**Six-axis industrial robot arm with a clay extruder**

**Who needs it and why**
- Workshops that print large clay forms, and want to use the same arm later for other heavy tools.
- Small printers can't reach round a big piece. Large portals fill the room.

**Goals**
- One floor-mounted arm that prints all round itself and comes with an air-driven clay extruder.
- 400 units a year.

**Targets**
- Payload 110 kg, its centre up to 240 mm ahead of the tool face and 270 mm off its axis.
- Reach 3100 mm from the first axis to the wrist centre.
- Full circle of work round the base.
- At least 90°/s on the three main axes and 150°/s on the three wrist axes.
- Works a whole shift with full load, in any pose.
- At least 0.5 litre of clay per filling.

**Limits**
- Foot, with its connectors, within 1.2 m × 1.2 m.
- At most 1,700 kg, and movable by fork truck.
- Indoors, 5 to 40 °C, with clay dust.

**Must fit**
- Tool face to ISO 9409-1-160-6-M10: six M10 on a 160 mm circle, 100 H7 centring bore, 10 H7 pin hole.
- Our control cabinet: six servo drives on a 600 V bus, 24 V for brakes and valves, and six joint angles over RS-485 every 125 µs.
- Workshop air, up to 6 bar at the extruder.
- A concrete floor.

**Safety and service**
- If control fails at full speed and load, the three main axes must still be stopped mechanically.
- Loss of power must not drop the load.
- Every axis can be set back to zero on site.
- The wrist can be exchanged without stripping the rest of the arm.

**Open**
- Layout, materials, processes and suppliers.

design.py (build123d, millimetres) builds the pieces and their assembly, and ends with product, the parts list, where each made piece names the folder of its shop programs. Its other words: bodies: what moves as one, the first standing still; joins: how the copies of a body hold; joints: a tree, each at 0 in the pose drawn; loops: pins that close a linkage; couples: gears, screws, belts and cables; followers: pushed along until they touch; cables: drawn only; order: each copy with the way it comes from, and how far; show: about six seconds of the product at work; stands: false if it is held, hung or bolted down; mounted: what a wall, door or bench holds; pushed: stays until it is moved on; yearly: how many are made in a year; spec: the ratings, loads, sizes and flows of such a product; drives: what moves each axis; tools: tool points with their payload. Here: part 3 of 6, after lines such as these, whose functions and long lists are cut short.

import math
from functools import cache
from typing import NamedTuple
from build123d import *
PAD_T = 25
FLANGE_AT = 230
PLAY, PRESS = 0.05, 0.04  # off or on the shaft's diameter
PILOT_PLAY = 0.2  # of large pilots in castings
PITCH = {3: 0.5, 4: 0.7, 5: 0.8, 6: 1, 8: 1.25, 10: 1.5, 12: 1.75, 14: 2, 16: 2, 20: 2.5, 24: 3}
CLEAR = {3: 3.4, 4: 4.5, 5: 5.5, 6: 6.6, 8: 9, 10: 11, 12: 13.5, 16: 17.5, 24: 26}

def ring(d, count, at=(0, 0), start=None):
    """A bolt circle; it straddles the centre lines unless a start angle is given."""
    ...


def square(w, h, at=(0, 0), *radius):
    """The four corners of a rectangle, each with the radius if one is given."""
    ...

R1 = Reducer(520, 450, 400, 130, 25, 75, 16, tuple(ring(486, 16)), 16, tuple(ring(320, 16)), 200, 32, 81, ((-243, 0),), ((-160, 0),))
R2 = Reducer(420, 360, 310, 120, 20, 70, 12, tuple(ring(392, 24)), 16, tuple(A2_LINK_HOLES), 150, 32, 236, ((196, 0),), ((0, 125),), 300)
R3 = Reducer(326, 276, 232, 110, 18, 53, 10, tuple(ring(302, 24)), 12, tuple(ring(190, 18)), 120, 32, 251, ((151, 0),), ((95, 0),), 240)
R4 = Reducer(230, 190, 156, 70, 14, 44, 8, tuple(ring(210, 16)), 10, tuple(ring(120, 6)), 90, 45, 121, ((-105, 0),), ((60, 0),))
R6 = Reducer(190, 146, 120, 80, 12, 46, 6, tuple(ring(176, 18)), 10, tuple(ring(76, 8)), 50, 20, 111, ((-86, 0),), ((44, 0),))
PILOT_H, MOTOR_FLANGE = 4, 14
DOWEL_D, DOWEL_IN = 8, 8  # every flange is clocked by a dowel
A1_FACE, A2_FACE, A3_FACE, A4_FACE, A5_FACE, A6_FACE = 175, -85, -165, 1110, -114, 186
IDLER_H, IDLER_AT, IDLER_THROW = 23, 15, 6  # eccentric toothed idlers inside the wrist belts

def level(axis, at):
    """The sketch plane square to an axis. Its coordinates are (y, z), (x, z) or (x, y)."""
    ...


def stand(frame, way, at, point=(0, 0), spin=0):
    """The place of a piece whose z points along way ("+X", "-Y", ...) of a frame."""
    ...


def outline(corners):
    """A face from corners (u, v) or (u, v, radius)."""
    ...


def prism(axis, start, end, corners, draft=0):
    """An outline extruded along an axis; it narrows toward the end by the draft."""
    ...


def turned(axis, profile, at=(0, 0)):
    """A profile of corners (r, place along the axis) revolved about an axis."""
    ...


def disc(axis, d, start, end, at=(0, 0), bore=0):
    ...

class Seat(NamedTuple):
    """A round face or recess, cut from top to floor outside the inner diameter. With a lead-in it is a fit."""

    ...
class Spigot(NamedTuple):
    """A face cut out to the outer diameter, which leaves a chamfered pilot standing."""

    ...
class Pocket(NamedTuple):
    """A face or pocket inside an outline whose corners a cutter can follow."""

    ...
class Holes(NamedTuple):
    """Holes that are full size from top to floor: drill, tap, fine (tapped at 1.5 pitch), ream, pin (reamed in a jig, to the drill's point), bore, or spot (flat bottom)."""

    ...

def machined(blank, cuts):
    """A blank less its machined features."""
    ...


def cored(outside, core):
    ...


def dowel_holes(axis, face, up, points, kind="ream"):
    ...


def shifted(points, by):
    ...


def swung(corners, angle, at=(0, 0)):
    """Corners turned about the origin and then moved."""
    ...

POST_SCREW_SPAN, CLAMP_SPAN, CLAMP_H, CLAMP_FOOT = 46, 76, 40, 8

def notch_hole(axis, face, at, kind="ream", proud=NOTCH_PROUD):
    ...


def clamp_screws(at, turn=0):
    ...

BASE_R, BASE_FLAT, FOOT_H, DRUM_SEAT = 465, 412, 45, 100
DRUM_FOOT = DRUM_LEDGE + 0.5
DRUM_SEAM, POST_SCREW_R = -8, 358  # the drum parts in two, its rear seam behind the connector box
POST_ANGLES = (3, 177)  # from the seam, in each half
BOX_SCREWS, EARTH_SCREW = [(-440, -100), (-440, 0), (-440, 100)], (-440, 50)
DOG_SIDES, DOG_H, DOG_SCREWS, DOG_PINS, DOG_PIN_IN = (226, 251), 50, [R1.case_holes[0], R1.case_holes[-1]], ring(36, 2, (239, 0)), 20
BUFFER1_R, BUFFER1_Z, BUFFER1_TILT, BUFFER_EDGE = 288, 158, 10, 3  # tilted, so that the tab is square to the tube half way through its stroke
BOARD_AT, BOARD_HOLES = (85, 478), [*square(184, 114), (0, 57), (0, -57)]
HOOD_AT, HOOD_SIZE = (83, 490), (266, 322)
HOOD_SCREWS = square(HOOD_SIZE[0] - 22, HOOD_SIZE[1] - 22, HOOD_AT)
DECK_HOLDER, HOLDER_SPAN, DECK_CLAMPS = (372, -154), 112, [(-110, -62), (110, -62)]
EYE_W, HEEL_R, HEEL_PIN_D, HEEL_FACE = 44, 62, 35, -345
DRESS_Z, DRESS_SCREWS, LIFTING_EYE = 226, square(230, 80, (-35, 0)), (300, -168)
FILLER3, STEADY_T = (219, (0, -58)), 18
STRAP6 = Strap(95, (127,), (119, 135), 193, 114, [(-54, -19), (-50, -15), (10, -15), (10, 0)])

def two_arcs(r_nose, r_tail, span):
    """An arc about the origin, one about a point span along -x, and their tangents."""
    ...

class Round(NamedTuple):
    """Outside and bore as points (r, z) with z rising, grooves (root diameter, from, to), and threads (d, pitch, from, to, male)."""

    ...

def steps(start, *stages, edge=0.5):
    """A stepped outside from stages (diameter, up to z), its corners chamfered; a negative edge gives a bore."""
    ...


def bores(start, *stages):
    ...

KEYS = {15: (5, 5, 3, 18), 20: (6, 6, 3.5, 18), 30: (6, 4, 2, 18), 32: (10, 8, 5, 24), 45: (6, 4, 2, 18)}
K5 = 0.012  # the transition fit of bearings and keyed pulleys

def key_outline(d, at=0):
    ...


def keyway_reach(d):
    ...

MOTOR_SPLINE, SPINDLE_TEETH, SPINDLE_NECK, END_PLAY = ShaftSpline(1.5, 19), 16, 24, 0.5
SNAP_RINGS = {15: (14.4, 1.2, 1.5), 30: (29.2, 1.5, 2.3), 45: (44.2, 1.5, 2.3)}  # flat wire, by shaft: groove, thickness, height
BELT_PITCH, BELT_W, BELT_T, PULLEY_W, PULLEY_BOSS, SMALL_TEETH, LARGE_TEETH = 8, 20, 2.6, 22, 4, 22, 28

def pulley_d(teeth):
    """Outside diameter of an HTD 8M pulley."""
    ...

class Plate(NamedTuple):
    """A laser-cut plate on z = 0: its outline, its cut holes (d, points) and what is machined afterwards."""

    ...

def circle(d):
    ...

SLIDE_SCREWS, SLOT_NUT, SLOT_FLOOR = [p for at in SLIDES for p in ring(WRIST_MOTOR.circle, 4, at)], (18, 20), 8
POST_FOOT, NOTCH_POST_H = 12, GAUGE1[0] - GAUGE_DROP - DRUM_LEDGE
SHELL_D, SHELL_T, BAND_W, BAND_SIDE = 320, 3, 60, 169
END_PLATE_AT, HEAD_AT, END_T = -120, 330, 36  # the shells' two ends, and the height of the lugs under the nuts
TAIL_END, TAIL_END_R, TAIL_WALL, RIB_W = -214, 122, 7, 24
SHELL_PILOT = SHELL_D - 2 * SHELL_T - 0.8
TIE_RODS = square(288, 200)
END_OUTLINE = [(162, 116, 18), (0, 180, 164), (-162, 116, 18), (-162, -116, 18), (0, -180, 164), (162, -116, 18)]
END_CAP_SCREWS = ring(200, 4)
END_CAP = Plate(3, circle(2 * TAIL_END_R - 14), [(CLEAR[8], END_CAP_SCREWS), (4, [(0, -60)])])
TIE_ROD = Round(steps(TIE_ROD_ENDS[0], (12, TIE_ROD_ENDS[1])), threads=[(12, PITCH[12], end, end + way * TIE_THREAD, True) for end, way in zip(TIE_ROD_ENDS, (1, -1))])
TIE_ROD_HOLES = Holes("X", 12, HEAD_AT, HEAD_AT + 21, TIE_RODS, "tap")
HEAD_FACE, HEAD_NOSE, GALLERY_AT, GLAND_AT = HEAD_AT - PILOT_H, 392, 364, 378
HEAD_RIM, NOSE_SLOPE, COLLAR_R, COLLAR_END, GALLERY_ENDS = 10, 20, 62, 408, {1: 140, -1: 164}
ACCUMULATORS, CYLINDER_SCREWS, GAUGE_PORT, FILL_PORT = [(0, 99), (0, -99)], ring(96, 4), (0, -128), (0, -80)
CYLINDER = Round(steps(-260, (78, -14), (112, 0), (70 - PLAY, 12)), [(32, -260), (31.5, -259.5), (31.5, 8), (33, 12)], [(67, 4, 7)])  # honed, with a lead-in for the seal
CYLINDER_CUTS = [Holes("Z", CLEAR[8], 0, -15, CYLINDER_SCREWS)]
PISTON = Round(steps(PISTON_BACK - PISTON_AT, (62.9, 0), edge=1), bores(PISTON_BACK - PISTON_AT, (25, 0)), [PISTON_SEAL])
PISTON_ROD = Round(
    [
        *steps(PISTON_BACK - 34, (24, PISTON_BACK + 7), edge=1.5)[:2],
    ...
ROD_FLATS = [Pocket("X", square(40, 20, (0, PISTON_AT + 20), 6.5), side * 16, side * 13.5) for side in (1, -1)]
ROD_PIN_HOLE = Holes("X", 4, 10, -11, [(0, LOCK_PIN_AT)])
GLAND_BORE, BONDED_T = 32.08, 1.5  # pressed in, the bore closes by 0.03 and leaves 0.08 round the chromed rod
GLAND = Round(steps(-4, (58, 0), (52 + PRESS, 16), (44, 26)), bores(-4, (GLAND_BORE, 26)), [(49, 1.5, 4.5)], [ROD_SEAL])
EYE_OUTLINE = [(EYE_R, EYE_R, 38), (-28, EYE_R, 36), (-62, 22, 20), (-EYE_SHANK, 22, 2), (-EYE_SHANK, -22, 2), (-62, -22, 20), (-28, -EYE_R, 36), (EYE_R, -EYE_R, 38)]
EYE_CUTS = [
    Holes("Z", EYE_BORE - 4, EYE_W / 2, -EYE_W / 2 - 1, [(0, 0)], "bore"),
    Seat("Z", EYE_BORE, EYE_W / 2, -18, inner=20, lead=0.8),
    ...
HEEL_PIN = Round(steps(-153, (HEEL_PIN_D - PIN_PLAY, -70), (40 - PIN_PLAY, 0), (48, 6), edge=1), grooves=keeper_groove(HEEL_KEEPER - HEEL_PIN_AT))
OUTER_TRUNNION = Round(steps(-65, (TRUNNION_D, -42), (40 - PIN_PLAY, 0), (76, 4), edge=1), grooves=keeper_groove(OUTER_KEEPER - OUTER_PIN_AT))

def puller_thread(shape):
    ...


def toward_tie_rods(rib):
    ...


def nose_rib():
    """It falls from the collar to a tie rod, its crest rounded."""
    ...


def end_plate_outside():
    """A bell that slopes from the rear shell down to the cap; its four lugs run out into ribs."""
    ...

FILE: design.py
def end_plate_core():
    rim, mouth = SHELL_D / 2 - TAIL_WALL - 3, END_PLATE_AT + PILOT_H + 3
    room = [(rim, mouth), (rim - 1, END_PLATE_AT - 28, 50), (TAIL_END_R + 4, TAIL_END + 13, 12), (86, TAIL_END + 11)]
    return turned("X", [(0, mouth + 40), (rim - 2, mouth + 40), *room, (84, TAIL_END - 30), (0, TAIL_END - 30)])


END_PLATE_CUTS = [
    Seat("X", 2 * TAIL_END_R + 10, TAIL_END - 3, TAIL_END, inner=150),
    Holes("X", 26, END_PLATE_AT - END_T - 3, END_PLATE_AT - END_T, TIE_RODS, "spot"),
    Seat("X", 410, END_PLATE_AT + PILOT_H + 3, END_PLATE_AT + PILOT_H, inner=270),
    Spigot("X", SHELL_PILOT, END_PLATE_AT + PILOT_H, END_PLATE_AT, 410),
    Holes("X", CLEAR[12], END_PLATE_AT, END_PLATE_AT - END_T - 4, TIE_RODS),
    Holes("X", 8, TAIL_END, TAIL_END + 16, END_CAP_SCREWS, "tap"),
]


def make_balancer_end_plate():
    return machined(cored(end_plate_outside(), end_plate_core()), END_PLATE_CUTS)


def balancer_head_outside():
    """A conical nose, with four ribs that rise from the tie rods to a collar round the rod."""
    back, rim = HEAD_FACE - 3, HEAD_AT + HEAD_RIM
    collar = [(COLLAR_R + 2, HEAD_NOSE - 2, 6), (COLLAR_R, COLLAR_END, 6), (46, COLLAR_END, 5), (44, HEAD_NOSE + 3), (0, HEAD_NOSE + 3)]
    with BuildPart() as head:
        add(prism("X", back, rim, END_OUTLINE, 2))
        fillet(head.faces().sort_by(Axis.X)[-1].edges(), 4)
        add(turned("X", [(0, rim - 2), (SHELL_D / 2 - 2, rim - 2), *collar]))
        add(toward_tie_rods(nose_rib()))
        add(prism("X", back, HEAD_NOSE - 7, square(44, sum(GALLERY_ENDS.values()) + 8, (0, (GALLERY_ENDS[1] - GALLERY_ENDS[-1]) / 2), 6), 2))
    return head.part


def balancer_head_core():
    """A pocket behind the cone on each side of the oil gallery."""
    back = HEAD_FACE - 3
    with BuildPart() as core:
        add(turned("X", [(60, back), (146, back), (145, HEAD_AT + 4, 6), (63, HEAD_NOSE - 15, 8)]))
        add(prism("X", HEAD_NOSE, back, square(48, 400), 2), mode=Mode.SUBTRACT)
    return core.part


BALANCER_HEAD_CUTS = [
    Seat("X", 410, HEAD_FACE - 3, HEAD_FACE),
    Spigot("X", SHELL_PILOT, HEAD_FACE, HEAD_AT, 410),
    Seat("X", 62, HEAD_FACE, GLAND_AT),
    Seat("X", 52, GLAND_AT, HEAD_NOSE + 3.5, lead=1),
    Seat("X", 70, HEAD_FACE, HEAD_FACE + 13, inner=30, lead=1),
    Holes("X", 8, HEAD_FACE, HEAD_FACE + 16, CYLINDER_SCREWS, "tap"),
    Holes("X", 18, HEAD_FACE, GALLERY_AT - 4, ACCUMULATORS, "fine"),
    TIE_ROD_HOLES,
    Seat("X", 80, HEAD_NOSE + 3, HEAD_NOSE),
    Holes("X", 24, HEAD_NOSE - 2, HEAD_NOSE - 9, [GAUGE_PORT, FILL_PORT], "spot"),
    Holes("X", 12, HEAD_NOSE - 9, GALLERY_AT + 4, [GAUGE_PORT, FILL_PORT], "fine"),
    *[Holes("Z", 26, side * (end + 5), side * end, [(GALLERY_AT, 0)], "spot") for side, end in GALLERY_ENDS.items()],
    *[Holes("Z", 13, side * end, side * 24, [(GALLERY_AT, 0)]) for side, end in GALLERY_ENDS.items()],
    *[Holes("Z", 16, side * end, side * (end - 14), [(GALLERY_AT, 0)], "fine") for side, end in GALLERY_ENDS.items()],
]


def make_balancer_head():
    return machined(cored(balancer_head_outside(), balancer_head_core()), BALANCER_HEAD_CUTS)


def band_outside():
    half = BAND_W / 2 + PILOT_H + 3
    with BuildPart() as band:
        add(turned("X", [(144, -half), (164.5, -half), (166, 0), (164.5, half), (144, half), (143, 12), (128.5, 6), (128, 0), (128.5, -6), (143, -12)]))
        for side in (-1, 1):
            for end in (-half, half):
                add(prism("X", 0, end, square(52, 96, (side * (BAND_SIDE - 23), 0), 8), 2))
    return band.part


BAND_CUTS = [
    *[Seat("X", 380, side * (BAND_W / 2 + PILOT_H + 3), side * (BAND_W / 2 + PILOT_H), inner=230) for side in (1, -1)],
    *[Spigot("X", SHELL_PILOT, side * (BAND_W / 2 + PILOT_H), side * BAND_W / 2, 380) for side in (1, -1)],
    *[Pocket("Y", square(80, 110, (0, 0), 11), side * (BAND_SIDE + 3), side * BAND_SIDE) for side in (1, -1)],
    *[Holes("Y", 42, side * BAND_SIDE, side * (BAND_SIDE - 25), [(0, 0)], "spot") for side in (1, -1)],
    *[Seat("Y", 47, side * BAND_SIDE, side * (BAND_SIDE - 22), inner=6, lead=0.8) for side in (1, -1)],
]


def make_trunnion_band():
    return machined(band_outside(), BAND_CUTS)


SHELL_LENGTHS = {"front": HEAD_AT - BAND_W / 2, "rear": -END_PLATE_AT - BAND_W / 2}


def make_front_shell():
    return disc("Z", SHELL_D, 0, SHELL_LENGTHS["front"], bore=SHELL_D - 2 * SHELL_T)


def make_rear_shell():
    return disc("Z", SHELL_D, 0, SHELL_LENGTHS["rear"], bore=SHELL_D - 2 * SHELL_T)


def make_tie_rod():
    return TIE_ROD.solid()


def make_balancer_cylinder():
    return machined(CYLINDER.solid(), CYLINDER_CUTS)


def make_rod_eye():
    return machined(prism("Z", -EYE_W / 2, EYE_W / 2, EYE_OUTLINE), EYE_CUTS)


def make_balancer_end_cap():
    return END_CAP.solid()


def make_balancer_piston():
    return PISTON.solid()


def make_piston_rod():
    return machined(PISTON_ROD.solid(), [*ROD_FLATS, ROD_PIN_HOLE])


def make_rod_gland():
    return GLAND.solid()


def make_heel_pin():
    return machined(HEEL_PIN.solid(), [puller_thread(HEEL_PIN)])


def make_outer_trunnion_pin():
    return machined(OUTER_TRUNNION.solid(), [puller_thread(OUTER_TRUNNION)])


# ---------------------------------------------------------------- drum, boxes, board and dress plate
DRUM_R, DRUM_SLANT, DRUM_LEAN, DRUM_T = 396, 222, 7.3, 2  # inside radius at the foot
BOX_AT, BOX_SIZE, BOX_H, BOX_FLOOR, BOX_WALL = (-486, 0), (138, 430), 180, 6, 7
LID_SCREWS = square(BOX_SIZE[0] - 20, BOX_SIZE[1] - 20)
HARNESS_Z, HARNESS_HOLES = 150, [(40, -40), (24, -90)]  # diameter and y of the ways through box and drum
MOTOR_SOCKET, DATA_SOCKET, AIR_SOCKET, SOCKET_Z = -40, -150, 110, HARNESS_Z - FOOT_H
POWER_INSERT, VALVE_INSERT = (82, 36), (66, 24)  # two sizes, so that neither plug enters the other socket
BOX_FACE, BOX_END = -BOX_SIZE[0] / 2 - 3, -BOX_SIZE[1] / 2 - 3
DRUM_WALL = Pos(DRUM_R, 0, 0) * Rot(0, -DRUM_LEAN, 0)  # x points out through the sheet, z up along it
DRUM_SCREWS, POST_T = [(0, 35), (0, 105)], 15
DRUM_HOLES = Holes("X", CLEAR[6], DRUM_T, -1, DRUM_SCREWS)
DRUM_HOLE_PLACES = [Rot(0, 0, angle) * DRUM_WALL for angle in POST_ANGLES]
DRUM_PORTS = [Holes("X", d, -DRUM_R, -365, [(y, HARNESS_Z - DRUM_FOOT)], "spot") for d, y in HARNESS_HOLES]
DRUM_PORT_PLACE = Rot(0, 0, 180 - DRUM_SEAM)

POST_FACE = Rot(-90, 0, 0) * Pos(0, -POST_T / 2, DRUM_FOOT - DRUM_SEAT) * DRUM_WALL
POST_TAPS = Holes("X", 6, 0, -12, DRUM_SCREWS, "tap")


def drum_inside(height):
    """A point of the drum's inside, above the posts' seat."""
    return DRUM_R - (height + DRUM_SEAT - DRUM_FOOT) * math.tan(math.radians(DRUM_LEAN)), height


DRUM_POST = Plate(
    POST_T,
    [(348, 0), drum_inside(0), drum_inside(120), (366, 120), (366, POST_FOOT), (348, POST_FOOT)],
    cuts=[Holes("Y", CLEAR[8], 0, POST_FOOT + 1, [(POST_SCREW_R, POST_T / 2)])],
)


def make_drum_post():
    return cored(DRUM_POST.solid(), [POST_FACE * hole for hole in POST_TAPS.solids()])


def make_drum_cover():
    """The half of the drum that comes off."""
    with BuildPart() as half:
        with BuildSketch(Plane.XZ):
            add(outline(swung(square(DRUM_T, DRUM_SLANT, (DRUM_T / 2, DRUM_SLANT / 2)), DRUM_LEAN, (DRUM_R, 0))))
        revolve(axis=Axis.Z, revolution_arc=180)
        add([place * hole for place in DRUM_HOLE_PLACES for hole in DRUM_HOLES.solids()], mode=Mode.SUBTRACT)
        Box(3 * DRUM_R, 1.5, 3 * DRUM_SLANT, mode=Mode.SUBTRACT)
    return half.part


def make_drum_half():
    """The half that the harness passes through."""
    return cored(make_drum_cover(), [DRUM_PORT_PLACE * port.solids()[0] for port in DRUM_PORTS])


def connector_box_outside():
    with BuildPart() as box:
        add(prism("Z", BOX_H + 3, -2, square(BOX_SIZE[0] + 4, BOX_SIZE[1] + 4, (0, 0), 14), 1.2))
        add(prism("Z", BOX_H + 3, 50, square(30, 380, (BOX_FACE + 15, 0), 6)))
        add(prism("Z", BOX_H + 3, 20, square(90, 30, (0, BOX_END + 15), 6)))
    return box.part


def connector_box_core():
    with BuildPart() as core:
        add(prism("Z", BOX_H + 3, BOX_FLOOR + 2, square(BOX_SIZE[0] + 4 - 2 * BOX_WALL, BOX_SIZE[1] + 4 - 2 * BOX_WALL, (0, 0), 35), 1.2))
        fillet(core.faces().sort_by(Axis.Z)[0].edges(), 5)
    return core.part


def round_insert(insert, more, *radius):
    return square(insert[0] + more, insert[1] + more, (0, 0), *radius)


def socket_screws(insert):
    return round_insert(insert, 21)


def socket_windows():
    power, valves = (round_insert(insert, 4, 4) for insert in (POWER_INSERT, VALVE_INSERT))
    return [prism("X", BOX_FACE - 5, BOX_FACE + 20, swung(power, 0, (MOTOR_SOCKET, SOCKET_Z))), prism("Y", BOX_END - 5, BOX_END + 20, swung(valves, 90, (0, 90)))]


BOX_FOOT_SCREWS = shifted([*BOX_SCREWS, EARTH_SCREW], (-BOX_AT[0], 0))
BOX_CUTS = [
    Pocket("Z", square(190, 470, (0, 0), 11), BOX_H + 3, BOX_H),
    Holes("Z", 6, BOX_H, BOX_H - 14, LID_SCREWS, "tap"),
    Holes("Z", 18, BOX_FLOOR + 4, BOX_FLOOR, BOX_FOOT_SCREWS, "spot"),
    Pocket("Z", square(170, 450, (0, 0), 11), -2, 0),
    Holes("Z", CLEAR[8], 0, BOX_FLOOR + 1, BOX_FOOT_SCREWS),
]
BOX_PORTS = [
    Holes("X", 5, BOX_FACE, BOX_FACE + 14, shifted(socket_screws(POWER_INSERT), (MOTOR_SOCKET, SOCKET_Z)), "tap"),
    Holes("X", 20, BOX_FACE, BOX_FACE + 15, [(DATA_SOCKET, SOCKET_Z), (AIR_SOCKET, SOCKET_Z)], "fine"),
    *[Holes("X", d, -BOX_FACE, -BOX_FACE - 16, [(y, SOCKET_Z)], "spot") for d, y in HARNESS_HOLES],
    Holes("Y", 5, BOX_END, BOX_END + 14, swung(socket_screws(VALVE_INSERT), 90, (0, 90)), "tap"),
]
BOX_LID = Plate(3, square(BOX_SIZE[0] + 4, BOX_SIZE[1] + 4, (0, 0), 14), [(CLEAR[6], LID_SCREWS)])
GASKET_SQUEEZE = 0.4
LID_GASKET = Plate(2, (outline(BOX_LID.corners) - outline(square(BOX_SIZE[0] - 12, BOX_SIZE[1] - 12, (0, 0), 35))).face(), BOX_LID.holes)


def make_connector_box():
    return machined(cored(connector_box_outside(), [connector_box_core(), *socket_windows()]), BOX_CUTS + BOX_PORTS)


HOOD_WALL, HOOD_RIM, HOOD_SEAT, HOOD_GAP = 5, 8, 16, 3.5
HOOD_BACK = [(-170, 22), (20, 72), (105, 70), (170, 42)]  # place down the hood, depth
HOOD_HOLES = shifted(HOOD_SCREWS, (-HOOD_AT[0], -HOOD_AT[1]))
HOOD_MOUTH = square(HOOD_SIZE[0] - 2 * HOOD_RIM, HOOD_SIZE[1] - 2 * HOOD_RIM, (0, 0), 35)
HOOD_GASKET = Plate(5, (outline(square(*HOOD_SIZE, (0, 0), 8)) - outline(HOOD_MOUTH)).face(), [(CLEAR[6], HOOD_HOLES)])  # closed-cell
HOOD_CUTS = [Holes("Z", CLEAR[6], 0, 54, HOOD_HOLES), *[Holes("Z", 12, 54, HOOD_SEAT, HOOD_HOLES[k::2], "spot") for k in (0, 1)]]


def creased(corners, wall=0):
    """An outline drawn up from the hood's rim to its creased back."""
    with BuildPart() as body:
        add(prism("Z", 0, 80, corners, 1.5))
        add(prism("X", -150, 150, [(170, 0), (-170, 0), *[(y, z - wall) for y, z in HOOD_BACK]]), mode=Mode.INTERSECT)
    return body.part


def hood_outside():
    return creased(square(*HOOD_SIZE, (0, 0), 8))


def hood_core():
    return creased(HOOD_MOUTH, HOOD_WALL)


def make_resolver_hood():
    return machined(cored(hood_outside(), hood_core()), HOOD_CUTS)


def make_hood_gasket():
    return HOOD_GASKET.solid()


BOARD = Plate(1.6, square(200, 130), [(4.3, BOARD_HOLES)])
BOARD_SPACER, BOARD_PLUGS = 10, [(x, y) for y in (-52, 52) for x in (-64, -28, 28)] + [(64, -52)]  # six resolvers, data line
DRESS_T, DRESS_BEND_AT, DRESS_BEND, DRESS_BEND_R = 8, 130, 4.5, 12
DRESS_HOLDERS = [((160, -135), 0), ((195, 0), 90), ((560, 0), 90), ((265, 140), 45)]  # along the rail from the bend, and their turn
VALVE_BLOCK_AT, VALVE_SIZE, DRESS_CLAMP = (-100, 0), (68, 16, 52), (78, -101)
VALVE_FEET, VALVE_PORTS = [(0, -60), (0, 60)], [(k * VALVE_SIZE[1], z) for k in range(-2, 3) for z in (18, 38)]
VALVE_SCREWS = shifted(VALVE_FEET, VALVE_BLOCK_AT)
SERVICE_AT, SERVICE_SCREWS, SERVICE_AXIS, SERVICE_END = (62, -50), [(-36, 0), (36, 0)], 24, 56
FITTING_M, FITTING_H, ELBOW_H = 7, 16, 22
ROD_D, ROD_ENDS, ROD_LAP, TONGUE = 16, (232, 532), 36, 16  # the rail's two rods lie along a tongue at each end
DRESS_DECK = Plate(DRESS_T, [(DRESS_BEND_AT, 80), (-215, 80, 12), (-215, -80, 12), (DRESS_BEND_AT, -80)], [(CLEAR[8], DRESS_SCREWS), (24, [FILLER3[1]])], [Holes("Z", 6, DRESS_T, -2, VALVE_SCREWS, "tap")])
DRESS_RAIL = Plate(
    DRESS_T,
    [(0, -80), (26, -80, 8), (26, -118, 8), (88, -118, 8), (88, -158, 8), (230, -158, 8), (230, -TONGUE), (ROD_ENDS[0] + ROD_LAP, -TONGUE, 3)]
    + [(ROD_ENDS[0] + ROD_LAP, TONGUE, 3), (230, TONGUE), (230, 72, 20), (332, 174, 8), (298, 208, 8), (170, 80, 20), (0, 80)],
    [(CLEAR[8], [p for at, turn in DRESS_HOLDERS if at[0] < ROD_ENDS[1] for p in ring(HOLDER_SPAN, 2, at, turn)]), (CLEAR[6], clamp_screws(DRESS_CLAMP) + shifted(SERVICE_SCREWS, SERVICE_AT))],
)
RAIL_HEAD_SIDE = [(ROD_ENDS[1] - ROD_LAP, -TONGUE, 3), (ROD_ENDS[1] + 2, -TONGUE), (ROD_ENDS[1] + 2, -70, 8), (584, -70, 8)]
RAIL_HEAD = Plate(DRESS_T, RAIL_HEAD_SIDE + [(u, -v, *r) for u, v, *r in reversed(RAIL_HEAD_SIDE)], [(CLEAR[8], ring(HOLDER_SPAN, 2, *DRESS_HOLDERS[2]))])
RAIL = Pos(DRESS_BEND_AT, 0, -DRESS_BEND_R) * Rot(0, DRESS_BEND, 0) * Pos(0, 0, DRESS_BEND_R)


def make_dress_plate():
    with BuildPart() as plate:
        add(DRESS_DECK.solid())
        revolve(plate.faces().sort_by(Axis.X)[-1], Axis((DRESS_BEND_AT, 0, -DRESS_BEND_R), (0, 1, 0)), DRESS_BEND)
        with Locations(RAIL):
            add(DRESS_RAIL.solid())
    return plate.part


def make_rail_rod():
    return Round(steps(ROD_ENDS[0], (ROD_D, ROD_ENDS[1]))).solid()


def make_rail_head():
    return RAIL_HEAD.solid()


def make_connector_box_lid():
    return BOX_LID.solid()


def make_lid_gasket():
    return LID_GASKET.solid()


def make_resolver_board():
    return BOARD.solid()


# ---------------------------------------------------------------- tool flange and clay extruder
FLANGE_T = FLANGE_AT - A6_FACE
TOOL_SCREWS, TOOL_PIN, TOOL_PILOT = ring(160, 6, start=0), [(0, 80)], 100  # ISO 9409-1-160-6-M10
TOOL_FLANGE = Round(steps(-PILOT_H, (R6.pilot - PLAY, 0), (190, FLANGE_T), edge=1), bores(-PILOT_H, (30, FLANGE_T - 8), (TOOL_PILOT, FLANGE_T)), [(184, 14, 18)])
TOOL_FLANGE_CUTS = [
    Holes("Z", 18, FLANGE_T - 8, 24, R6.out_holes, "spot"),
    Holes("Z", CLEAR[10], 24, -1, R6.out_holes),
    Holes("Z", 10, FLANGE_T, FLANGE_T - 18, TOOL_SCREWS, "tap"),
    Holes("Z", 10, FLANGE_T, FLANGE_T - 12, TOOL_PIN, "ream"),
]
NOTCH6 = (95, (0, STRAP6.gauge - A6_FACE))
TIE_MOUNT_HOLE, TIE_MOUNT_SEAT = Holes("Y", 5, -95, -85, [(0, 32)], "tap"), 4
TOOL_FLANGE_HOLES = [dowel_holes("Z", 0, -1, R6.out_pins, "pin"), notch_hole("X", *NOTCH6, "pin", 1), TIE_MOUNT_HOLE]
SPACER_LENGTH, SPACER_T, BACKPLATE_SCREWS = 128, 12, ring(124, 4)
SPACER_TUBE = Round(steps(-5, (TOOL_PILOT - PLAY, SPACER_LENGTH - 3)), bores(-5, (90, SPACER_LENGTH - 3)))
SPACER_FOOT = Plate(SPACER_T, circle(190), [(TOOL_PILOT + 0.2, [(0, 0)])], [Holes("Z", CLEAR[10], SPACER_T, -1, TOOL_SCREWS), Holes("Z", 10, SPACER_T, -1, TOOL_PIN, "ream")])
SPACER_HEAD = Plate(SPACER_T, circle(146), [(TOOL_PILOT + 0.2, [(0, 0)])], [Holes("Z", 8, SPACER_T, -3, BACKPLATE_SCREWS, "tap")])
BACKPLATE_AT, BACKPLATE_T, CLAY_AXIS = FLANGE_AT + SPACER_LENGTH, 10, 415
TUBE_D, TUBE_BORE, TUBE_ENDS, CLAY_TOP = 50, 42, (-236, 242), 66
LINER_T, LINER_SQUEEZE = 2, 0.4  # rubber under the stirrups
LINER_D = TUBE_D + 2 * (LINER_T - LINER_SQUEEZE)
SADDLES, SADDLE_T, U_BOLT_SPAN, STIRRUP_LEG = (165, -125), 15, LINER_D + 6, 66
TUBE_TIES, BAND_CLAMP_AT = (15, -68, -155), 234
U_BOLT_LEGS = [(side * U_BOLT_SPAN / 2, z) for z in SADDLES for side in (-1, 1)]
BACKPLATE = Plate(BACKPLATE_T, square(130, 380, (0, 26), 8), [(CLEAR[8], BACKPLATE_SCREWS)], [Holes("Z", CLEAR[6], BACKPLATE_T, -1, U_BOLT_LEGS)])
SADDLE_BACK = BACKPLATE_AT + BACKPLATE_T - CLAY_AXIS
SADDLE = Plate(
    SADDLE_T,
    [(SADDLE_BACK, -38), (-17, -38, 3), (-17, 38, 3), (SADDLE_BACK, 38)],
    [(LINER_D, [(0, 0)])],
    [Holes("X", CLEAR[6], SADDLE_BACK, -16, [(side * U_BOLT_SPAN / 2, SADDLE_T / 2) for side in (-1, 1)])],
)
FERRULE_MOUTH = 22
FERRULE = Round(steps(-24, (58, 6), (66, 16), (60, FERRULE_MOUTH)), bores(-24, (TUBE_D + 0.5, 0), (48, 16), (50, FERRULE_MOUTH)), threads=[(48, 2, 0, 16, False)])
CAP_SEAL, CAP_THREAD, G_QUARTER = (45, -4.5, 0), (48, 2, -20, -4.5, True), (13.16, 1.337)
AIR_CAP = Round(steps(-20, (48, 0), (57, 38), edge=1), bores(-20, (30, 24), (G_QUARTER[0], 38)), [CAP_SEAL], threads=[CAP_THREAD, (*G_QUARTER, 24, 38, False)])
NOZZLE_CAP = Round(
    [*steps(-20, (48, 0), (54, 8), edge=1)[:-2], (27, 8), (23, 34), (16, 37), (14, 66)],
    bores(-20, (30, 22), (16, 66)),
    [CAP_SEAL],
    threads=[CAP_THREAD, (16, 2, 22, 66, False)],
)
NOZZLE = Round([(7, -16), (8, -15), (8, 0), (11, 0), (11, 14), (4, 54)], [(3, -16), (3, 54)], [(13, -4, 0)], threads=[(16, 2, -16, -4, True)])
NOZZLE_THROAT = Holes("Z", 10, -16, 40, [(0, 0)])  # leaves a short land
CLAY_PISTON = Round(steps(0, (TUBE_BORE - 0.5, 26), edge=1), grooves=[(37, 11, 15)])


def make_tool_flange():
    return machined(TOOL_FLANGE.solid(), TOOL_FLANGE_CUTS + TOOL_FLANGE_HOLES)


def make_nozzle():
    r, mouth, end = NOZZLE_THROAT.d / 2, NOZZLE_THROAT.top, NOZZLE_THROAT.floor
    return cored(NOZZLE.solid(), turned("Z", [(0, mouth), (r, mouth), (r, end), (0, end + 0.6 * r)]))


def make_tube_stirrup():
    with BuildPart() as stirrup:
        with BuildLine():
            Line((-STIRRUP_LEG, -U_BOLT_SPAN / 2), (0, -U_BOLT_SPAN / 2))
            CenterArc((0, 0), U_BOLT_SPAN / 2, -90, 180)
            Line((0, U_BOLT_SPAN / 2), (-STIRRUP_LEG, U_BOLT_SPAN / 2))
        with BuildSketch(level("X", -STIRRUP_LEG)):
            with Locations((-U_BOLT_SPAN / 2, 0)):
                Circle(3)
        sweep()
    return stirrup.part


def make_clay_tube():
    return disc("Z", TUBE_D, *TUBE_ENDS, bore=TUBE_BORE)


def make_spacer_tube():
    return SPACER_TUBE.solid()


def make_spacer_foot():
    return SPACER_FOOT.solid()


def make_spacer_head():
    return SPACER_HEAD.solid()


def make_backplate():
    return BACKPLATE.solid()


def make_tube_saddle():
    return SADDLE.solid()


def make_tube_ferrule():
    return FERRULE.solid()


def make_air_cap():
    return AIR_CAP.solid()


def make_nozzle_cap():
    return NOZZLE_CAP.solid()


def make_clay_piston():
    return CLAY_PISTON.solid()


# ---------------------------------------------------------------- bought reducers: output face on z = 0, body below
def reducer_levels(unit):
    """Main bearing's outside diameter and width, seal's width, and the top and bottom of the room for the discs."""
    width, seal = round(unit.length / 7), round(unit.length / 12)
    return round(unit.carrier + 0.55 * (unit.spigot - unit.carrier)), width, seal, -max(round(0.36 * unit.length), 22), -unit.length + width


def crank_circle(unit):
    """Where the three cranks and the three posts stand, and their diameters."""
    return ring(0.62 * unit.carrier, 3, start=0), ring(0.62 * unit.carrier, 3), round(unit.carrier / 8), round(unit.carrier / 6)


def reducer_case(unit):
    race, width, seal, top, bottom = reducer_levels(unit)
    r, rim, shoulder = (unit.spigot - PILOT_PLAY) / 2, unit.flange / 2, -2 - seal - width
    outside = [(r, -2), (r, -unit.collar), (rim, -unit.collar, 1), (rim, -unit.seat), (r, -unit.seat), (r, 1 - unit.length), (r - 1, -unit.length)]
    inside = [(race / 2, -unit.length), (race / 2, bottom), (unit.carrier / 2 + 1, bottom), (unit.carrier / 2 + 1, shoulder), (race / 2, shoulder), (race / 2, -2)]
    holes = [Holes("Z", CLEAR[unit.case_m], -unit.collar, -unit.seat, unit.case_holes, "spot"), Holes("Z", DOWEL_D, -unit.seat, DOWEL_IN + 1 - unit.seat, unit.case_pins, "spot")]
    if unit is R1:
        holes.append(Holes("Z", 16, -unit.collar, -unit.collar - DOG_PIN_IN - 1, DOG_PINS, "spot"))
    case = machined(turned("Z", outside + inside), holes)
    return cored(case, [drain_port(unit) * disc("Z", d, -depth, 0) for d, depth in ((16, 14), (12, rim - unit.carrier / 2))]) if unit.drain else case


def drain_port(unit):
    return stand(Rot(0, 0, unit.drain), "+X", unit.flange / 2, (0, -(unit.collar + unit.seat) / 2))


def through_bolts(unit):
    """The A4 carrier is bolted from behind."""
    return [Holes("Z", CLEAR[unit.out_m], 0, -unit.length, unit.out_holes, "spot")] if unit is R4 else []


def reducer_carrier(unit):
    *_, top, bottom = reducer_levels(unit)
    cranks, posts, crank_d, post_d = crank_circle(unit)
    with BuildPart() as carrier:
        add([disc("Z", unit.carrier - PLAY, start, end, bore=unit.bore + 14 + PLAY) for start, end in ((top, 0), (-unit.length, bottom))])
        add([disc("Z", post_d, bottom, top, at) for at in posts])
    bolts = through_bolts(unit) or [Holes("Z", unit.out_m, 0, -1.8 * unit.out_m, unit.out_holes, "spot")]
    bolts += [Holes("Z", DOWEL_D, 0, -DOWEL_IN - 1, unit.out_pins, "spot")]
    recess = PILOT_H if unit is R4 else PILOT_H + 0.5
    return machined(carrier.part, [Seat("Z", unit.pilot, 0, -recess, lead=0.5), Holes("Z", crank_d, top + 3, bottom - 4, cranks, "spot"), *bolts])


def reducer_disc(unit):
    *_, top, bottom = reducer_levels(unit)
    cranks, posts, crank_d, post_d = crank_circle(unit)
    holes = [(crank_d, cranks), (post_d + 5, posts), (unit.bore + 20, [(0, 0)]), *[(14, cut.points) for cut in through_bolts(unit)]]
    return Plate((top - bottom) / 2 - 1, circle(unit.carrier + 1), holes).solid()


def reducer_crank(unit):
    *_, top, bottom = reducer_levels(unit)
    return disc("Z", crank_circle(unit)[2], bottom - 4, top + 3)


def reducer_input(unit):
    """A splined or keyed sleeve, whose sun gear lies between the carrier's halves."""
    *_, top, bottom = reducer_levels(unit)
    outside = steps(-unit.length, (unit.bore + 14, bottom + 0.02), (unit.bore + 19, top - 0.02), (unit.bore + 14, -PILOT_H - 1))
    bore, drive = (MOTOR_SPLINE.d(-1), MOTOR_SPLINE.socket(-unit.length, 0)) if unit in (R2, R3) else (unit.bore, keyway(unit.bore, -unit.length, 0))
    return cored(Round(outside, bores(-unit.length, (bore, -PILOT_H - 1))).solid(), drive)


def reducer_bearing(unit):
    race, width, *_ = reducer_levels(unit)
    return disc("Z", race, 0, width, bore=unit.carrier)


def reducer_seal(unit):
    race, _, seal, *_ = reducer_levels(unit)
    return lip_seal(unit.carrier, race, seal)


def keyway(d, start, end):
    return prism("Z", start, end, square(keyway_reach(d), KEYS[d][0], (keyway_reach(d) / 2, 0)))


# ---------------------------------------------------------------- bought motors: flange face on z = 0, body above, plugs toward +x
def motor_levels(motor):
    """Diameters of the room and the shaft, and where stator, brake and resolver end."""
    return round(0.8 * motor.size), motor.bore + 16, *(round(share * motor.length) for share in (0.6, 0.78, 0.93))


def motor_plugs(motor):
    """The mouths of the power and the resolver plug."""
    return [(motor.size / 2 + 30, side * motor.size / 7, round(0.72 * motor.length)) for side in (1, -1)]


def motor_housing(motor):
    room, shaft, _, brake, resolver = motor_levels(motor)
    body = motor.size - 8
    with BuildPart() as housing:
        with BuildSketch():
            Rectangle(body, body)
            with Locations(*square(body, body)):
                notch = body - motor.circle / math.sqrt(2) + 2.2 * motor.m
                RectangleRounded(notch, notch, motor.m, mode=Mode.SUBTRACT)
        extrude(amount=brake + 6)
        add(prism("Z", 0, MOTOR_FLANGE, square(motor.size, motor.size, (0, 0), 1.4 * motor.m)))
        add(prism("Z", brake + 6, motor.length, swung(ring(body, 8), 0), 12))
        add(Round(steps(-PILOT_H, (motor.pilot - PILOT_PLAY, 1))).solid())
        for x, y, z in motor_plugs(motor):
            add(turned("X", [(0, body / 2 - 2), (15, body / 2 - 2), (15, x - 22), (12, x - 22), (12, x - 16), (14, x - 16), (14, x - 4), (10, x), (0, x)], (y, z)))
        add([disc("Z", room, MOTOR_FLANGE, brake), disc("Z", room - 30, brake, resolver), disc("Z", shaft + PLAY, -PILOT_H, resolver + 6)], mode=Mode.SUBTRACT)
    return machined(housing.part, [Holes("Z", CLEAR[motor.m], MOTOR_FLANGE, 0, ring(motor.circle, 4), "spot")])


def motor_stator(motor):
    room, _, stator, *_ = motor_levels(motor)
    return disc("Z", room, MOTOR_FLANGE + 4, stator, bore=round(0.6 * room) + 2)


def motor_rotor(motor, bore=None):
    """With a keyed bore, or else splined."""
    room, shaft, stator, _, resolver = motor_levels(motor)
    socket = motor.socket - PILOT_H + 1
    with BuildPart() as rotor:
        add(Round(steps(-PILOT_H, (shaft, MOTOR_FLANGE + 0.1), (round(0.6 * room), stator - 6), (shaft, resolver + 5.9))).solid())
        add(disc("Z", bore or MOTOR_SPLINE.d(-1), -PILOT_H, socket), mode=Mode.SUBTRACT)
        add(keyway(bore, -PILOT_H, socket) if bore else MOTOR_SPLINE.socket(-PILOT_H, socket), mode=Mode.SUBTRACT)
    return rotor.part


def motor_brake(motor):
    room, shaft, stator, brake, _ = motor_levels(motor)
    return disc("Z", room, stator + 6, brake, bore=shaft + 1)


def motor_resolver(motor):
    room, shaft, _, brake, resolver = motor_levels(motor)
    return disc("Z", room - 30, brake + 8, resolver, bore=shaft + 1)


# ---------------------------------------------------------------- standard parts
CAP_HEADS = {4: (7, 3), 5: (8.5, 4), 6: (10, 5), 8: (13, 6), 10: (16, 8), 12: (18, 10), 16: (24, 14)}  # head, key
NUTS = {6: (10, 5.2, 7), 8: (13, 6.8, 9.2), 12: (18, 10.8, 14.4), 24: (36, 21.5, 28.7)}  # across flats, height, height with the nylon insert
BEARINGS = {
    **{"6005": (25, 47, 12), "6006": (30, 55, 13), "6302": (15, 42, 13), "61702": (15, 21, 4), "61706": (30, 37, 4), "61907": (35, 55, 10)},
    **{"61820": (100, 125, 13), "61906": (30, 47, 9), "61909": (45, 68, 12), "SL045007": (35, 62, 36), "GE30": (30, 47, 22)},
}
BEARING_KINDS = {
    "SL045007": "sealed, regreasable full-complement roller bearing SL04 5007-PP",
    "GE30": "sealed, maintenance-free spherical plain bearing GE30-UK-2RS",
    "61820": "sealed ball bearing 61820-2RS1",  # its lips close the far belt room
}


def hexagon(flats, start, end):
    return prism("Z", start, end, ring(flats / math.cos(math.radians(30)), 6, start=0))


def cap_screw(m, length):
    head, key = CAP_HEADS[m]
    shank = [(0, -length), (m / 2 - 0.6, -length), (m / 2, 0.6 - length), (m / 2, 0)]
    return cored(turned("Z", [*shank, (head / 2, 0), (head / 2, 0.9 * m), (head / 2 - 0.09 * m, m), (0, m)]), hexagon(key, 0.45 * m, m))


def hex_bolt(m, length, flats, head):
    with BuildPart() as bolt:
        add([Round(steps(-length, (m, 1))).solid(), hexagon(flats, 0, head)])
    return bolt.part


def nut(m):
    flats, height, top = NUTS[m]
    with BuildPart() as locknut:
        add([hexagon(flats, 0, height), turned("Z", [(0, height), (0.47 * flats, height), (0.4 * flats, top), (0, top)])])
        Hole(m / 2)
    return locknut.part


def set_screw(m, length):
    return cored(Round(steps(-length, (m, 0), edge=0.3)).solid(), hexagon(m / 2, -2.5, 0))


def dog_screw(m, length):
    return cored(Round(steps(-length, (0.7 * m, m / 2 - length), (m, 0), edge=0.3)).solid(), hexagon(m / 2, -4, 0))


def snap_ring(d):
    groove, thickness, height = SNAP_RINGS[d]
    return cored(disc("Z", groove + 2 * height, 0, thickness, bore=groove), prism("Z", 0, thickness, square(d, 3, (d / 2, 0))))


def bonded_seal(m, outside):
    return disc("Z", outside, 0, BONDED_T, bore=m + 0.7)


def bursting_plug():
    """The disc lies across its bore."""
    with BuildPart() as body:
        add([Round(steps(-11, (16, 0), (21, 3))).solid(), hexagon(19, 2, 12)])
        add([disc("Z", 8, -11, 0), disc("Z", 8, 0.5, 12)], mode=Mode.SUBTRACT)
    return body.part


def pin(d, length):
    return Round(steps(0, (d, length), edge=d / 10)).solid()


def diamond_pin(d, length, head):
    """A locating pin whose head is ground 0.03 under size and relieved to two lands on y: its hole may lie 0.12 off along x."""
    r, head_r, edge, land = d / 2, (d - 0.03) / 2, d / 10, d / 10
    with BuildPart() as relieved:
        add(turned("Z", [(0, 0), (r - edge, 0), (r, edge), (r, length - head), (head_r, length - head), (head_r, length - edge), (head_r - edge, length), (0, length)]))
        with PolarLocations(0, 2):
            add(prism("Z", length - head, length, [(d / 3, 0), (land / 2, -r), (d, -r), (d, r), (land / 2, r)]), mode=Mode.SUBTRACT)
    return relieved.part


def spacer(m, length):
    return cored(hex_bolt(m, 8, 1.7 * m, length), disc("Z", m, length - 2 * m, length))


def anchor():
    with BuildPart() as bolt:
        add([Round(steps(-PAD_T, (16, 34))).solid(), disc("Z", 30, 0, 3), hexagon(24, 3, 17)])
    return bolt.part


def buffer(d, m, stud, height):
    return turned("Z", [(0, -stud), (m / 2, -stud), (m / 2, 0), (d / 2, 0), (d / 2, height, BUFFER_EDGE), (0, height)])


def gauge_cap():
    return cored(Round(steps(8, (15, 26), edge=1)).solid(), disc("Z", 12, 8, 24))


def retaining_washer():
    return cored(disc("Z", 7, 0, 0.6, bore=3.2), prism("Z", 0, 1, square(4, 2.7, (2, 0))))


def screw_plug():
    return cored(Round(steps(-11, (16, 0), (21, 3))).solid(), hexagon(8, -4, 3))


def drain_plug():
    return cored(Round(steps(-11, (16, -1))).solid(), hexagon(8, -6, 0))


def parallel_key(d):
    return prism("X", 0, KEYS[d][1], key_outline(d))


def inner_land(code):
    bore, outside, _ = BEARINGS[code]
    return bore + min(7, (outside - bore) // 2)


def raceway(r, width):
    """The inner ring's groove, and the balls that run in it"""
    return [(r, 0.7 * width), (r - 0.5, 0.7 * width), (r - 0.5, 0.3 * width), (r, 0.3 * width)]


def inner_ring(code, tight=K5):
    bore, _, width = BEARINGS[code]
    r, land = (bore - tight) / 2, inner_land(code) / 2
    return turned("Z", [(r, 0), (r, width), (land, width), *raceway(land, width), (land, 0)])


def outer_ring(code):
    """With the balls and shields, which lie a little below its faces."""
    bore, outside, width = BEARINGS[code]
    r, land, rim = inner_land(code) / 2 + 0.03, outside / 2 - min(3, (outside - bore) / 6), (outside + K5) / 2
    balls = shifted(raceway(r, width - 0.15), (0, 0.075))
    return turned("Z", [(r, 0.3), (land, 0.3), (land, 0), (rim, 0), (rim, width), (land, width), (land, width - 0.3), (r, width - 0.3), *balls])


def lip_seal(bore, outside, width):
    """Its rubber coat is 0.2 larger than its H8 seat, as ISO 6194 has it."""
    r, rim = bore / 2, (outside + 0.2) / 2
    return turned("Z", [(r - 0.4, 0), (r + 1.5, 0), (r + 2, width - 1.5), (rim - 1.5, width - 1.5), (rim - 1.5, 0), (rim, 0), (rim, width), (r + 0.6, width)])


def o_ring(bore, cord):
    with BuildPart() as seal:
        Torus((bore + cord) / 2, cord / 2)
    return seal.part


def belt(near_teeth, far_teeth, span):
    """Its back, round a pulley at the origin and one along +x."""
    with BuildPart() as loop:
        with BuildSketch():
            for grow, mode in ((BELT_T, Mode.ADD), (0, Mode.SUBTRACT)):
                add(two_arcs(pulley_d(near_teeth) / 2 + grow, pulley_d(far_teeth) / 2 + grow, span), rotation=180, mode=mode)
        extrude(amount=BELT_W)
    return loop.part


def wrist_belt(span):
    """Its back, round two small pulleys and the idler."""
    centres = outline([(0, 0), (span, 0), (span / 2, IDLER_AT)])
    with BuildPart() as loop:
        for grow, mode in ((BELT_T, Mode.ADD), (0, Mode.SUBTRACT)):
            with BuildSketch():
                add(centres)
                offset(amount=pulley_d(SMALL_TEETH) / 2 + grow)
            extrude(amount=BELT_W, mode=mode)
    return loop.part


def tension_roller():
    return cored(Round(steps(0, (30, IDLER_H - BELT_W), (pulley_d(SMALL_TEETH), IDLER_H))).solid(), disc("Z", CLEAR[6], 0, IDLER_H, (IDLER_THROW, 0)))


def slot_nut():
    return Plate(10, square(*SLOT_NUT, (0, 0), 4.5), [(8, [(0, 0)])]).solid()


# ---------------------------------------------------------------- other bought units
CONDUIT_D, HOLDER_H, HOLDER_FOOT = 70, 60, 12


def conduit_holder():
    """Foot on z = 0, screws along x, conduit along y."""
    with BuildPart() as holder:
        add(prism("Z", 0, HOLDER_FOOT, square(HOLDER_SPAN + 22, 40, (0, 0), 8)))
        add(prism("Y", -17, 17, [(-36, 4), (36, 4), (42, HOLDER_H), (-42, HOLDER_H)]))
        add(turned("Y", [(0, -20), (47, -20, 4), (47, 20, 4), (0, 20)], (0, HOLDER_H)))
        add(turned("Y", [(0, -21), (41, -21), (CONDUIT_D / 2 + 1, -8), (CONDUIT_D / 2 + 1, 8), (41, 21), (0, 21)], (0, HOLDER_H)), mode=Mode.SUBTRACT)
    return machined(holder.part, [Holes("Z", CLEAR[8], HOLDER_FOOT, 0, ring(HOLDER_SPAN, 2, start=0), "spot")])


def harness_clamp():
    """Foot on z = 0, screws along x; its hinged ring shuts round a conduit along y."""
    with BuildPart() as clamp:
        add(prism("Z", 0, CLAMP_FOOT, square(CLAMP_SPAN + 14, 26, (0, 0), 6)))
        add(prism("Y", -10, 10, square(36, CLAMP_H - 4, (0, CLAMP_H / 2))))
        add(turned("Y", [(0, -12), (32, -12, 3), (32, 12, 3), (0, 12)], (0, CLAMP_H)))
        add(disc("Y", 51, -13, 13, (0, CLAMP_H)), mode=Mode.SUBTRACT)
    return machined(clamp.part, [Holes("Z", CLEAR[6], CLAMP_FOOT, 0, clamp_screws((0, 0)), "spot")])


RISER_WAYS = [(36, (0, 22)), (20, (0, -24))]  # power bundle, data bundle
BOARD_LEADS = [x * 0.8 + math.copysign(6, y) for x, y in BOARD_PLUGS]


def cable_entry(size, ways):
    """A split rubber block, squeezed into a cast window; it grips the leads."""
    return Plate(14, square(size[0] + 2, size[1] + 2, (0, 0), 23), [(d, [at]) for d, at in ways]).solid()


def duct_grommet(d):
    return Round(steps(-3, (d + 8, 0), (d + 0.6, 52)), bores(-3, (d - 5, 52))).solid()


def earth_lug():
    with BuildPart() as lug:
        add([disc("Z", 16, 0, 1, bore=8.4), prism("Z", 0, 12, square(1, 6, (-7.5, 0))), disc("Z", 7, 11, 22, (-10.7, 0))])
    return lug.part


def filling_coupling():
    with BuildPart() as coupling:
        add([Round(steps(-10, (12, 1), (16, 30))).solid(), hexagon(17, 0, 8)])
    return coupling.part


def accumulator():
    shell = [(4, -14), (9, -14), (9, 0), (16, 0), (16, 22), (56, 30, 40), (56, 172, 46), (0, 172)]
    return turned("Z", [*shell, (0, 166), (50, 166, 41), (50, 36, 35), (4, 28)])


def pressure_gauge():
    return Round(steps(-10, (12, 0), (18, 12), (50, 36), edge=1)).solid()


def rod_boot():
    """Its lip wipes the rod."""
    folds = [(28 if k % 2 else 24.5, 12 + 3.5 * k) for k in range(5)]
    return turned("Z", [(24.5, 0), *folds, (18, 31), (15.9, 31), (15.9, 29), *[(r - 2, z) for r, z in reversed(folds)], (22, 10), (22, 0)])


def u_cup(bore, outside, width):
    """Its lips, on z = 0, stand 0.4 proud of its heel and face the oil."""
    r, rim = bore / 2, outside / 2
    return turned("Z", [(r - 0.4, 0), (r + 1, 0), ((r + rim) / 2, width / 2), (rim - 1, 0), (rim + 0.4, 0), (rim, width / 2), (rim, width), (r, width), (r, width / 2)])


def grease_nipple():
    with BuildPart() as nipple:
        add([Round(steps(-5.5, (6, 1), (4.5, 7), (6.5, 10))).solid(), hexagon(7, 0, 3)])
    return nipple.part


def bulkhead_socket(insert):
    """A heavy-duty rectangular bulkhead housing with its insert and two locking levers."""
    with BuildPart() as socket:
        add([prism("Z", 0, 5, round_insert(insert, 35, 6)), prism("Z", 5, 30, round_insert(insert, 10, 7))])
        add([disc("Y", 8, -insert[1] / 2 - 12, insert[1] / 2 + 12, (side * (insert[0] / 2 - 15), 18)) for side in (-1, 1)])
        for side in (-1, 1):
            pivot, grip, reach = side * (insert[0] / 2 - 15), side * (insert[0] / 2 - 4), insert[1] / 2 + 7
            add([prism("Y", y, y + 2, [(pivot - 6, 13), (pivot + 6, 13), (grip + 5, 49), (grip - 5, 49)]) for y in (-reach - 2, reach)])
            add(disc("Y", 6, -reach - 1, reach + 1, (grip - side, 44)))
        add(prism("Z", 18, 30, round_insert(insert, 0, 4)), mode=Mode.SUBTRACT)
    return machined(socket.part, [Holes("Z", CLEAR[5], 5, 0, socket_screws(insert), "spot")])


def round_socket():
    return cored(Round(steps(-10, (20, 0), (28, 6), (23, 26))).solid(), disc("Z", 17, 12, 26))


def air_union():
    with BuildPart() as union:
        add([Round(steps(-10, (20, 1), (17, 30))).solid(), hexagon(24, 0, 9)])
        Hole(4)
    return union.part


def valve_block():
    """Five valve slices between two end plates, their ports toward +x."""
    length, pitch, height = VALVE_SIZE
    side = [(-length / 2, 0), (length / 2, 0), (length / 2, height, 3), (14 - length / 2, height, 6), (-length / 2, height - 18, 4)]
    with BuildPart() as block:
        add([prism("Z", 0, 8, square(30, 140, (0, 0), 8)), prism("Z", 0, 30, square(length - 4, 6 * pitch))])
        add([prism("Y", (k - 0.47) * pitch, (k + 0.47) * pitch, side) for k in range(-2, 3)])
        add([prism("Y", end * 2.55 * pitch, end * 3.1 * pitch, side) for end in (-1, 1)])
        add([disc("Y", 9, -3.3 * pitch, 3.3 * pitch, at) for at in ((-18, 22), (-10, 40))])
        add([disc("Z", 6, height, height + 2, (10, k * pitch)) for k in range(-2, 3)])
    return machined(block.part, [Holes("Z", CLEAR[6], 8, 0, VALVE_FEET, "spot"), Holes("X", FITTING_M, length / 2, length / 2 - 8, VALVE_PORTS, "spot")])


def service_unit():
    """A pressure regulator and a ball valve, joined by a hexagon nipple, each on a tapped foot."""
    (regulator, _), (valve, _) = SERVICE_SCREWS
    with BuildPart() as unit:
        add([disc("Z", 16, 0, SERVICE_AXIS, at) for at in SERVICE_SCREWS])
        add([turned("Y", [(0, 15), (16, 15, 4), (16, -14, 2), (11, -14), (11, -20), (4, -20), (4, -34), (0, -34)], (regulator, SERVICE_AXIS)), disc("Z", 11, SERVICE_AXIS, 52, (valve, 0))])
        with Locations(stand(Location(), "+X", 0, (0, SERVICE_AXIS))):
            add([disc("Z", 13, -SERVICE_END, SERVICE_END), Round(steps(valve - 12, (27, valve + 12), edge=3)).solid()])
            add([hexagon(19, start, start + 8) for start in (-SERVICE_END, -8, valve - 20, SERVICE_END - 8)])
            add([disc("Z", FITTING_M, end * SERVICE_END, end * (SERVICE_END - 8)) for end in (-1, 1)], mode=Mode.SUBTRACT)
    return machined(unit.part, [Holes("Z", 6, 0, 12, SERVICE_SCREWS, "spot")])


def regulator_knob():
    return cored(turned("Z", [(0, 15), (4, 15), (4, 0), (20, 0), (18, 24, 4), (0, 24)]), [disc("Z", 5, 6, 25, at) for at in ring(40, 12)])


def valve_handle():
    wing = [(8, 0), (22, 6, 3), (22, 22, 5), (6, 15)]
    with BuildPart() as handle:
        add([disc("Z", 20, 0, 17), prism("Y", -4, 4, wing + [(-u, *rest) for u, *rest in reversed(wing)])])
    return handle.part


def push_in_fitting():
    with BuildPart() as fitting:
        add([Round(steps(-5, (FITTING_M, 1), (10, FITTING_H - 4), (8, FITTING_H - 2), (12, FITTING_H))).solid(), hexagon(11, 0, 5)])
        Hole(2)
    return fitting.part


def elbow_fitting():
    """Its mouth points along -x."""
    with BuildPart() as elbow:
        add([Round(steps(-5, (FITTING_M, 1), (16, ELBOW_H + 9), edge=1)).solid(), hexagon(17, 0, 7)])
        add(turned("X", [(0, 0), (7, 0), (7, -20), (5, -20), (5, -22), (8, -22), (8, -24), (0, -24)], (0, ELBOW_H)))
    return elbow.part

def tie_mount():
    block = cored(prism("Z", 0, 14, square(34, 20, (0, 0), 3)), prism("X", -20, 20, square(8, 2, (0, 11))))
    return machined(block, [Holes("Z", 10, 14, TIE_MOUNT_SEAT, [(0, 0)], "spot"), Holes("Z", CLEAR[5], TIE_MOUNT_SEAT, 0, [(0, 0)], "spot")])


def cable_tie():
    with BuildPart() as tie:
        add([disc("Z", TUBE_D + 2.6, -2.4, 2.4, bore=TUBE_D), prism("Z", -4, 4, square(6, 8, (TUBE_D / 2 + 3.5, 0), 1))])
    return tie.part


def band_clamp(d):
    with BuildPart() as clamp:
        add([disc("Z", d + 1.6, 0, 12, bore=d), prism("Z", 0, 12, square(26, 11, (0, d / 2 + 5.7), 3))])
        add([disc("X", 6, 0, 52, (d / 2 + 6, 6)), disc("X", 11, 48, 56, (d / 2 + 6, 6))])
    return clamp.part


VALVE_HEAD = Pos(0, 0, 62) * Rot(0, -24, 0)


def air_valve():
    """A solenoid valve on a G1/4 swivel stem."""
    with BuildPart() as valve:
        add(Round(steps(-10, (G_QUARTER[0], 0), (18, 10), (11, 66)), bores(-10, (6, 66))).solid())
        with Locations(VALVE_HEAD):
            add([disc("Z", 14, -4, 40), prism("Z", 36, 112, square(34, 30, (8, 0), 4)), disc("X", 14, -34, 0, (0, 48))])
    return valve.part


# ---------------------------------------------------------------- parts list: what each copy is, where it stands, and when it goes in
# Cap screws are grade 12.9 and set in thread locker, which also seals those that reach an oil room.
# The flanges of motors, reducers, quill, cartridges and covers are bedded in liquid sealant
# A glue join between metal pieces is retaining compound.
PIECES, PLACES, BODIES, JOINS = {}, {}, {"base": []}, []
IRON, CAST_ALU, ALU, STEEL, STAINLESS = "ductile iron", "aluminium A356", "aluminium 6061-T6", "mild steel S235", "stainless steel 303"
TOUGH, GEAR_STEEL, SHAFTING, C45, ACETAL = "alloy steel 42CrMo4", "case-hardening steel 16MnCr5", "hardened shaft steel", "steel C45", "acetal (POM)"
ORANGE, BLACK, GREY, ZINC, BRIGHT, DARK, RUBBER = "#ee7326 paint", "#222325 paint", "#aeb2b0 paint", "zinc steel", "steel", "blackened steel", "black rubber"


def made(material, finish, threads=()):
    return {"material": material, "finish": finish, **({"threads": threads} if threads else {})}


def bought(what, finish=BRIGHT, grams=None, **more):
    return {"bought": what, "finish": finish, **({"grams": grams} if grams else {}), **more}


def thread(d, pitch, start, end, male=True, at=(0, 0)):
    return {"male": male, "d": d, "pitch": pitch, "from": [*at, start], "to": [*at, end]}


def turned_threads(piece):
    return [thread(*spec) for spec in piece.threads]


def tapped(holes):
    """The threads of tapped holes that take a made piece."""
    ends = [[list(level(holes.axis, at).from_local_coords(p)) for at in (holes.top, holes.floor)] for p in holes.points]
    return [{"male": False, "d": holes.d, "pitch": PITCH[holes.d], "from": start, "to": end} for start, end in ends]


def fit(name, what, body, *places):
    """Enters copies of a piece on a body, and gives their names."""
    PIECES[name] = what if "bought" in what else {"folder": name.lower().replace(" ", "_"), **what}
    known = PLACES.setdefault(name, [])
    copies = [f"{name}-{len(known) + k + 1}" for k in range(len(places))]
    known.extend(places)
    BODIES.setdefault(body, []).extend(copies)
    return copies


def place_of(copy):
    name, _, number = copy.rpartition("-")
    return PLACES[name][int(number) - 1]


def spot(frame, *point):
    return list((frame * Pos(*point)).position)


def heading(frame, *way):
    return list((frame * Pos(*way)).position - frame.position)


def put(copies, travel, frame=None, way=(0, 0, 1)):
    """A step of assembly: the copies come from travel away along z of their own place, or along way of a frame."""
    side = math.copysign(1, travel)
    return {"put": copies, "from": heading(frame or place_of(copies[0]), *(side * c for c in way)), "travel": abs(travel)}


def bench(name, build, travel, frame, way=(0, 0, 1)):
    """A group that is built aside and then put in."""
    return [{"group": name, "steps": build}, put(["@" + name], travel, frame, way)]


def joined(copies, other, how="press"):
    JOINS.extend([copy, other, how] for copy in copies)
    return copies


def screws(m, length, body, frame, way, at, points, finish=DARK, travel=None):
    name = f"{'Painted screw' if finish == ORANGE else 'Screw'} M{m}x{length}"
    return put(fit(name, bought(f"ISO4762 M{m}x{length}", finish), body, *[stand(frame, way, at, p) for p in points]), travel or length + 2)


def from_the_side(copies, lift, middle):
    """The steps for a ring of copies, each brought in from outside and then lowered."""
    return [{"put": [copy], "path": [heading(place_of(copy), 0, 0, lift), list((place_of(copy).position - middle.position) * 0.7)]} for copy in copies]


def ring_screws(m, length, body, frame, way, at, points):
    """Screws round a neck."""
    return from_the_side(screws(m, length, body, frame, way, at, points)["put"], length + 2, stand(frame, way, at))


def key(body, place, d, at):
    width, height, depth, length = KEYS[d]
    size = f"{width}x{height}x{length}"
    return put(fit(f"Key {size}", bought(f"parallel key DIN 6885 A {size}"), body, place * Pos(d / 2 - depth, 0, at)), 10, way=(1, 0, 0))


def keyed(name, material, body, place, shaft):
    """A shaft and its keys."""
    return [{"put": fit(name, made(material, BRIGHT), body, place)}, *[key(body, place, *seat) for seat in shaft.keys]]


def bearing(code, place, inner_body, outer_body, shaft=None, seat=None):
    """Pressed on the shaft and into the seat that are named; in light alloy and in the A4 pulley the outer ring is also set in retaining compound."""
    kind = BEARING_KINDS.get(code, f"ball bearing {code}-2RZ")
    what = bought(f"BEARING {code}" if code == "6005" else "{}, {} x {} x {}".format(kind, *BEARINGS[code]))
    inner, outer = fit(f"Bearing {code} inner ring", what, inner_body, place), fit(f"Bearing {code} outer ring", what, outer_body, place)
    return (joined(inner, shaft) if shaft else inner) + (joined(outer, seat) if seat else outer)


def shaft_seal(bore, outside, body, place, seat, travel):
    """Its lip looks down the z of its place, toward the oil."""
    what = bought(f"radial shaft seal {bore} x {outside} x 7", RUBBER, material="rubber FKM")
    return put(joined(fit(f"Shaft seal {bore}x{outside}", what, body, place), seat), travel)


def shim(bore, outside, body, place, travel):
    return put(fit(f"Shim {bore}x{outside}", bought(f"shim ring DIN 988 {bore} x {outside}, 0.3 to 0.7 thick to suit"), body, place), travel)


def diamond_pins(size, body, *places):
    return fit(f"Diamond pin {size}", bought(f"diamond locating pin {size}, hardened, m6 shank", material=TOUGH), body, *places)


def dowels(body, seat, frame, way, face, points, centre=(0, 0)):
    """Pressed into the seat, out of whose face they stand along way. The spigot centres, so they are relieved toward it and only clock the joint."""
    places = [stand(frame, way, face, at, 0 if at[0] != centre[0] else 90) * Pos(0, 0, -DOWEL_IN) for at in shifted(points, centre)]
    return put(joined(diamond_pins("8x16", body, *places), seat), 12)


def drain(body, place):
    return put(fit("Drain plug", bought("magnetic taper plug DIN 906 M16x1.5", ZINC, 12, threads=[thread(16, 1.5, -1, -11)]), body, place), 15)
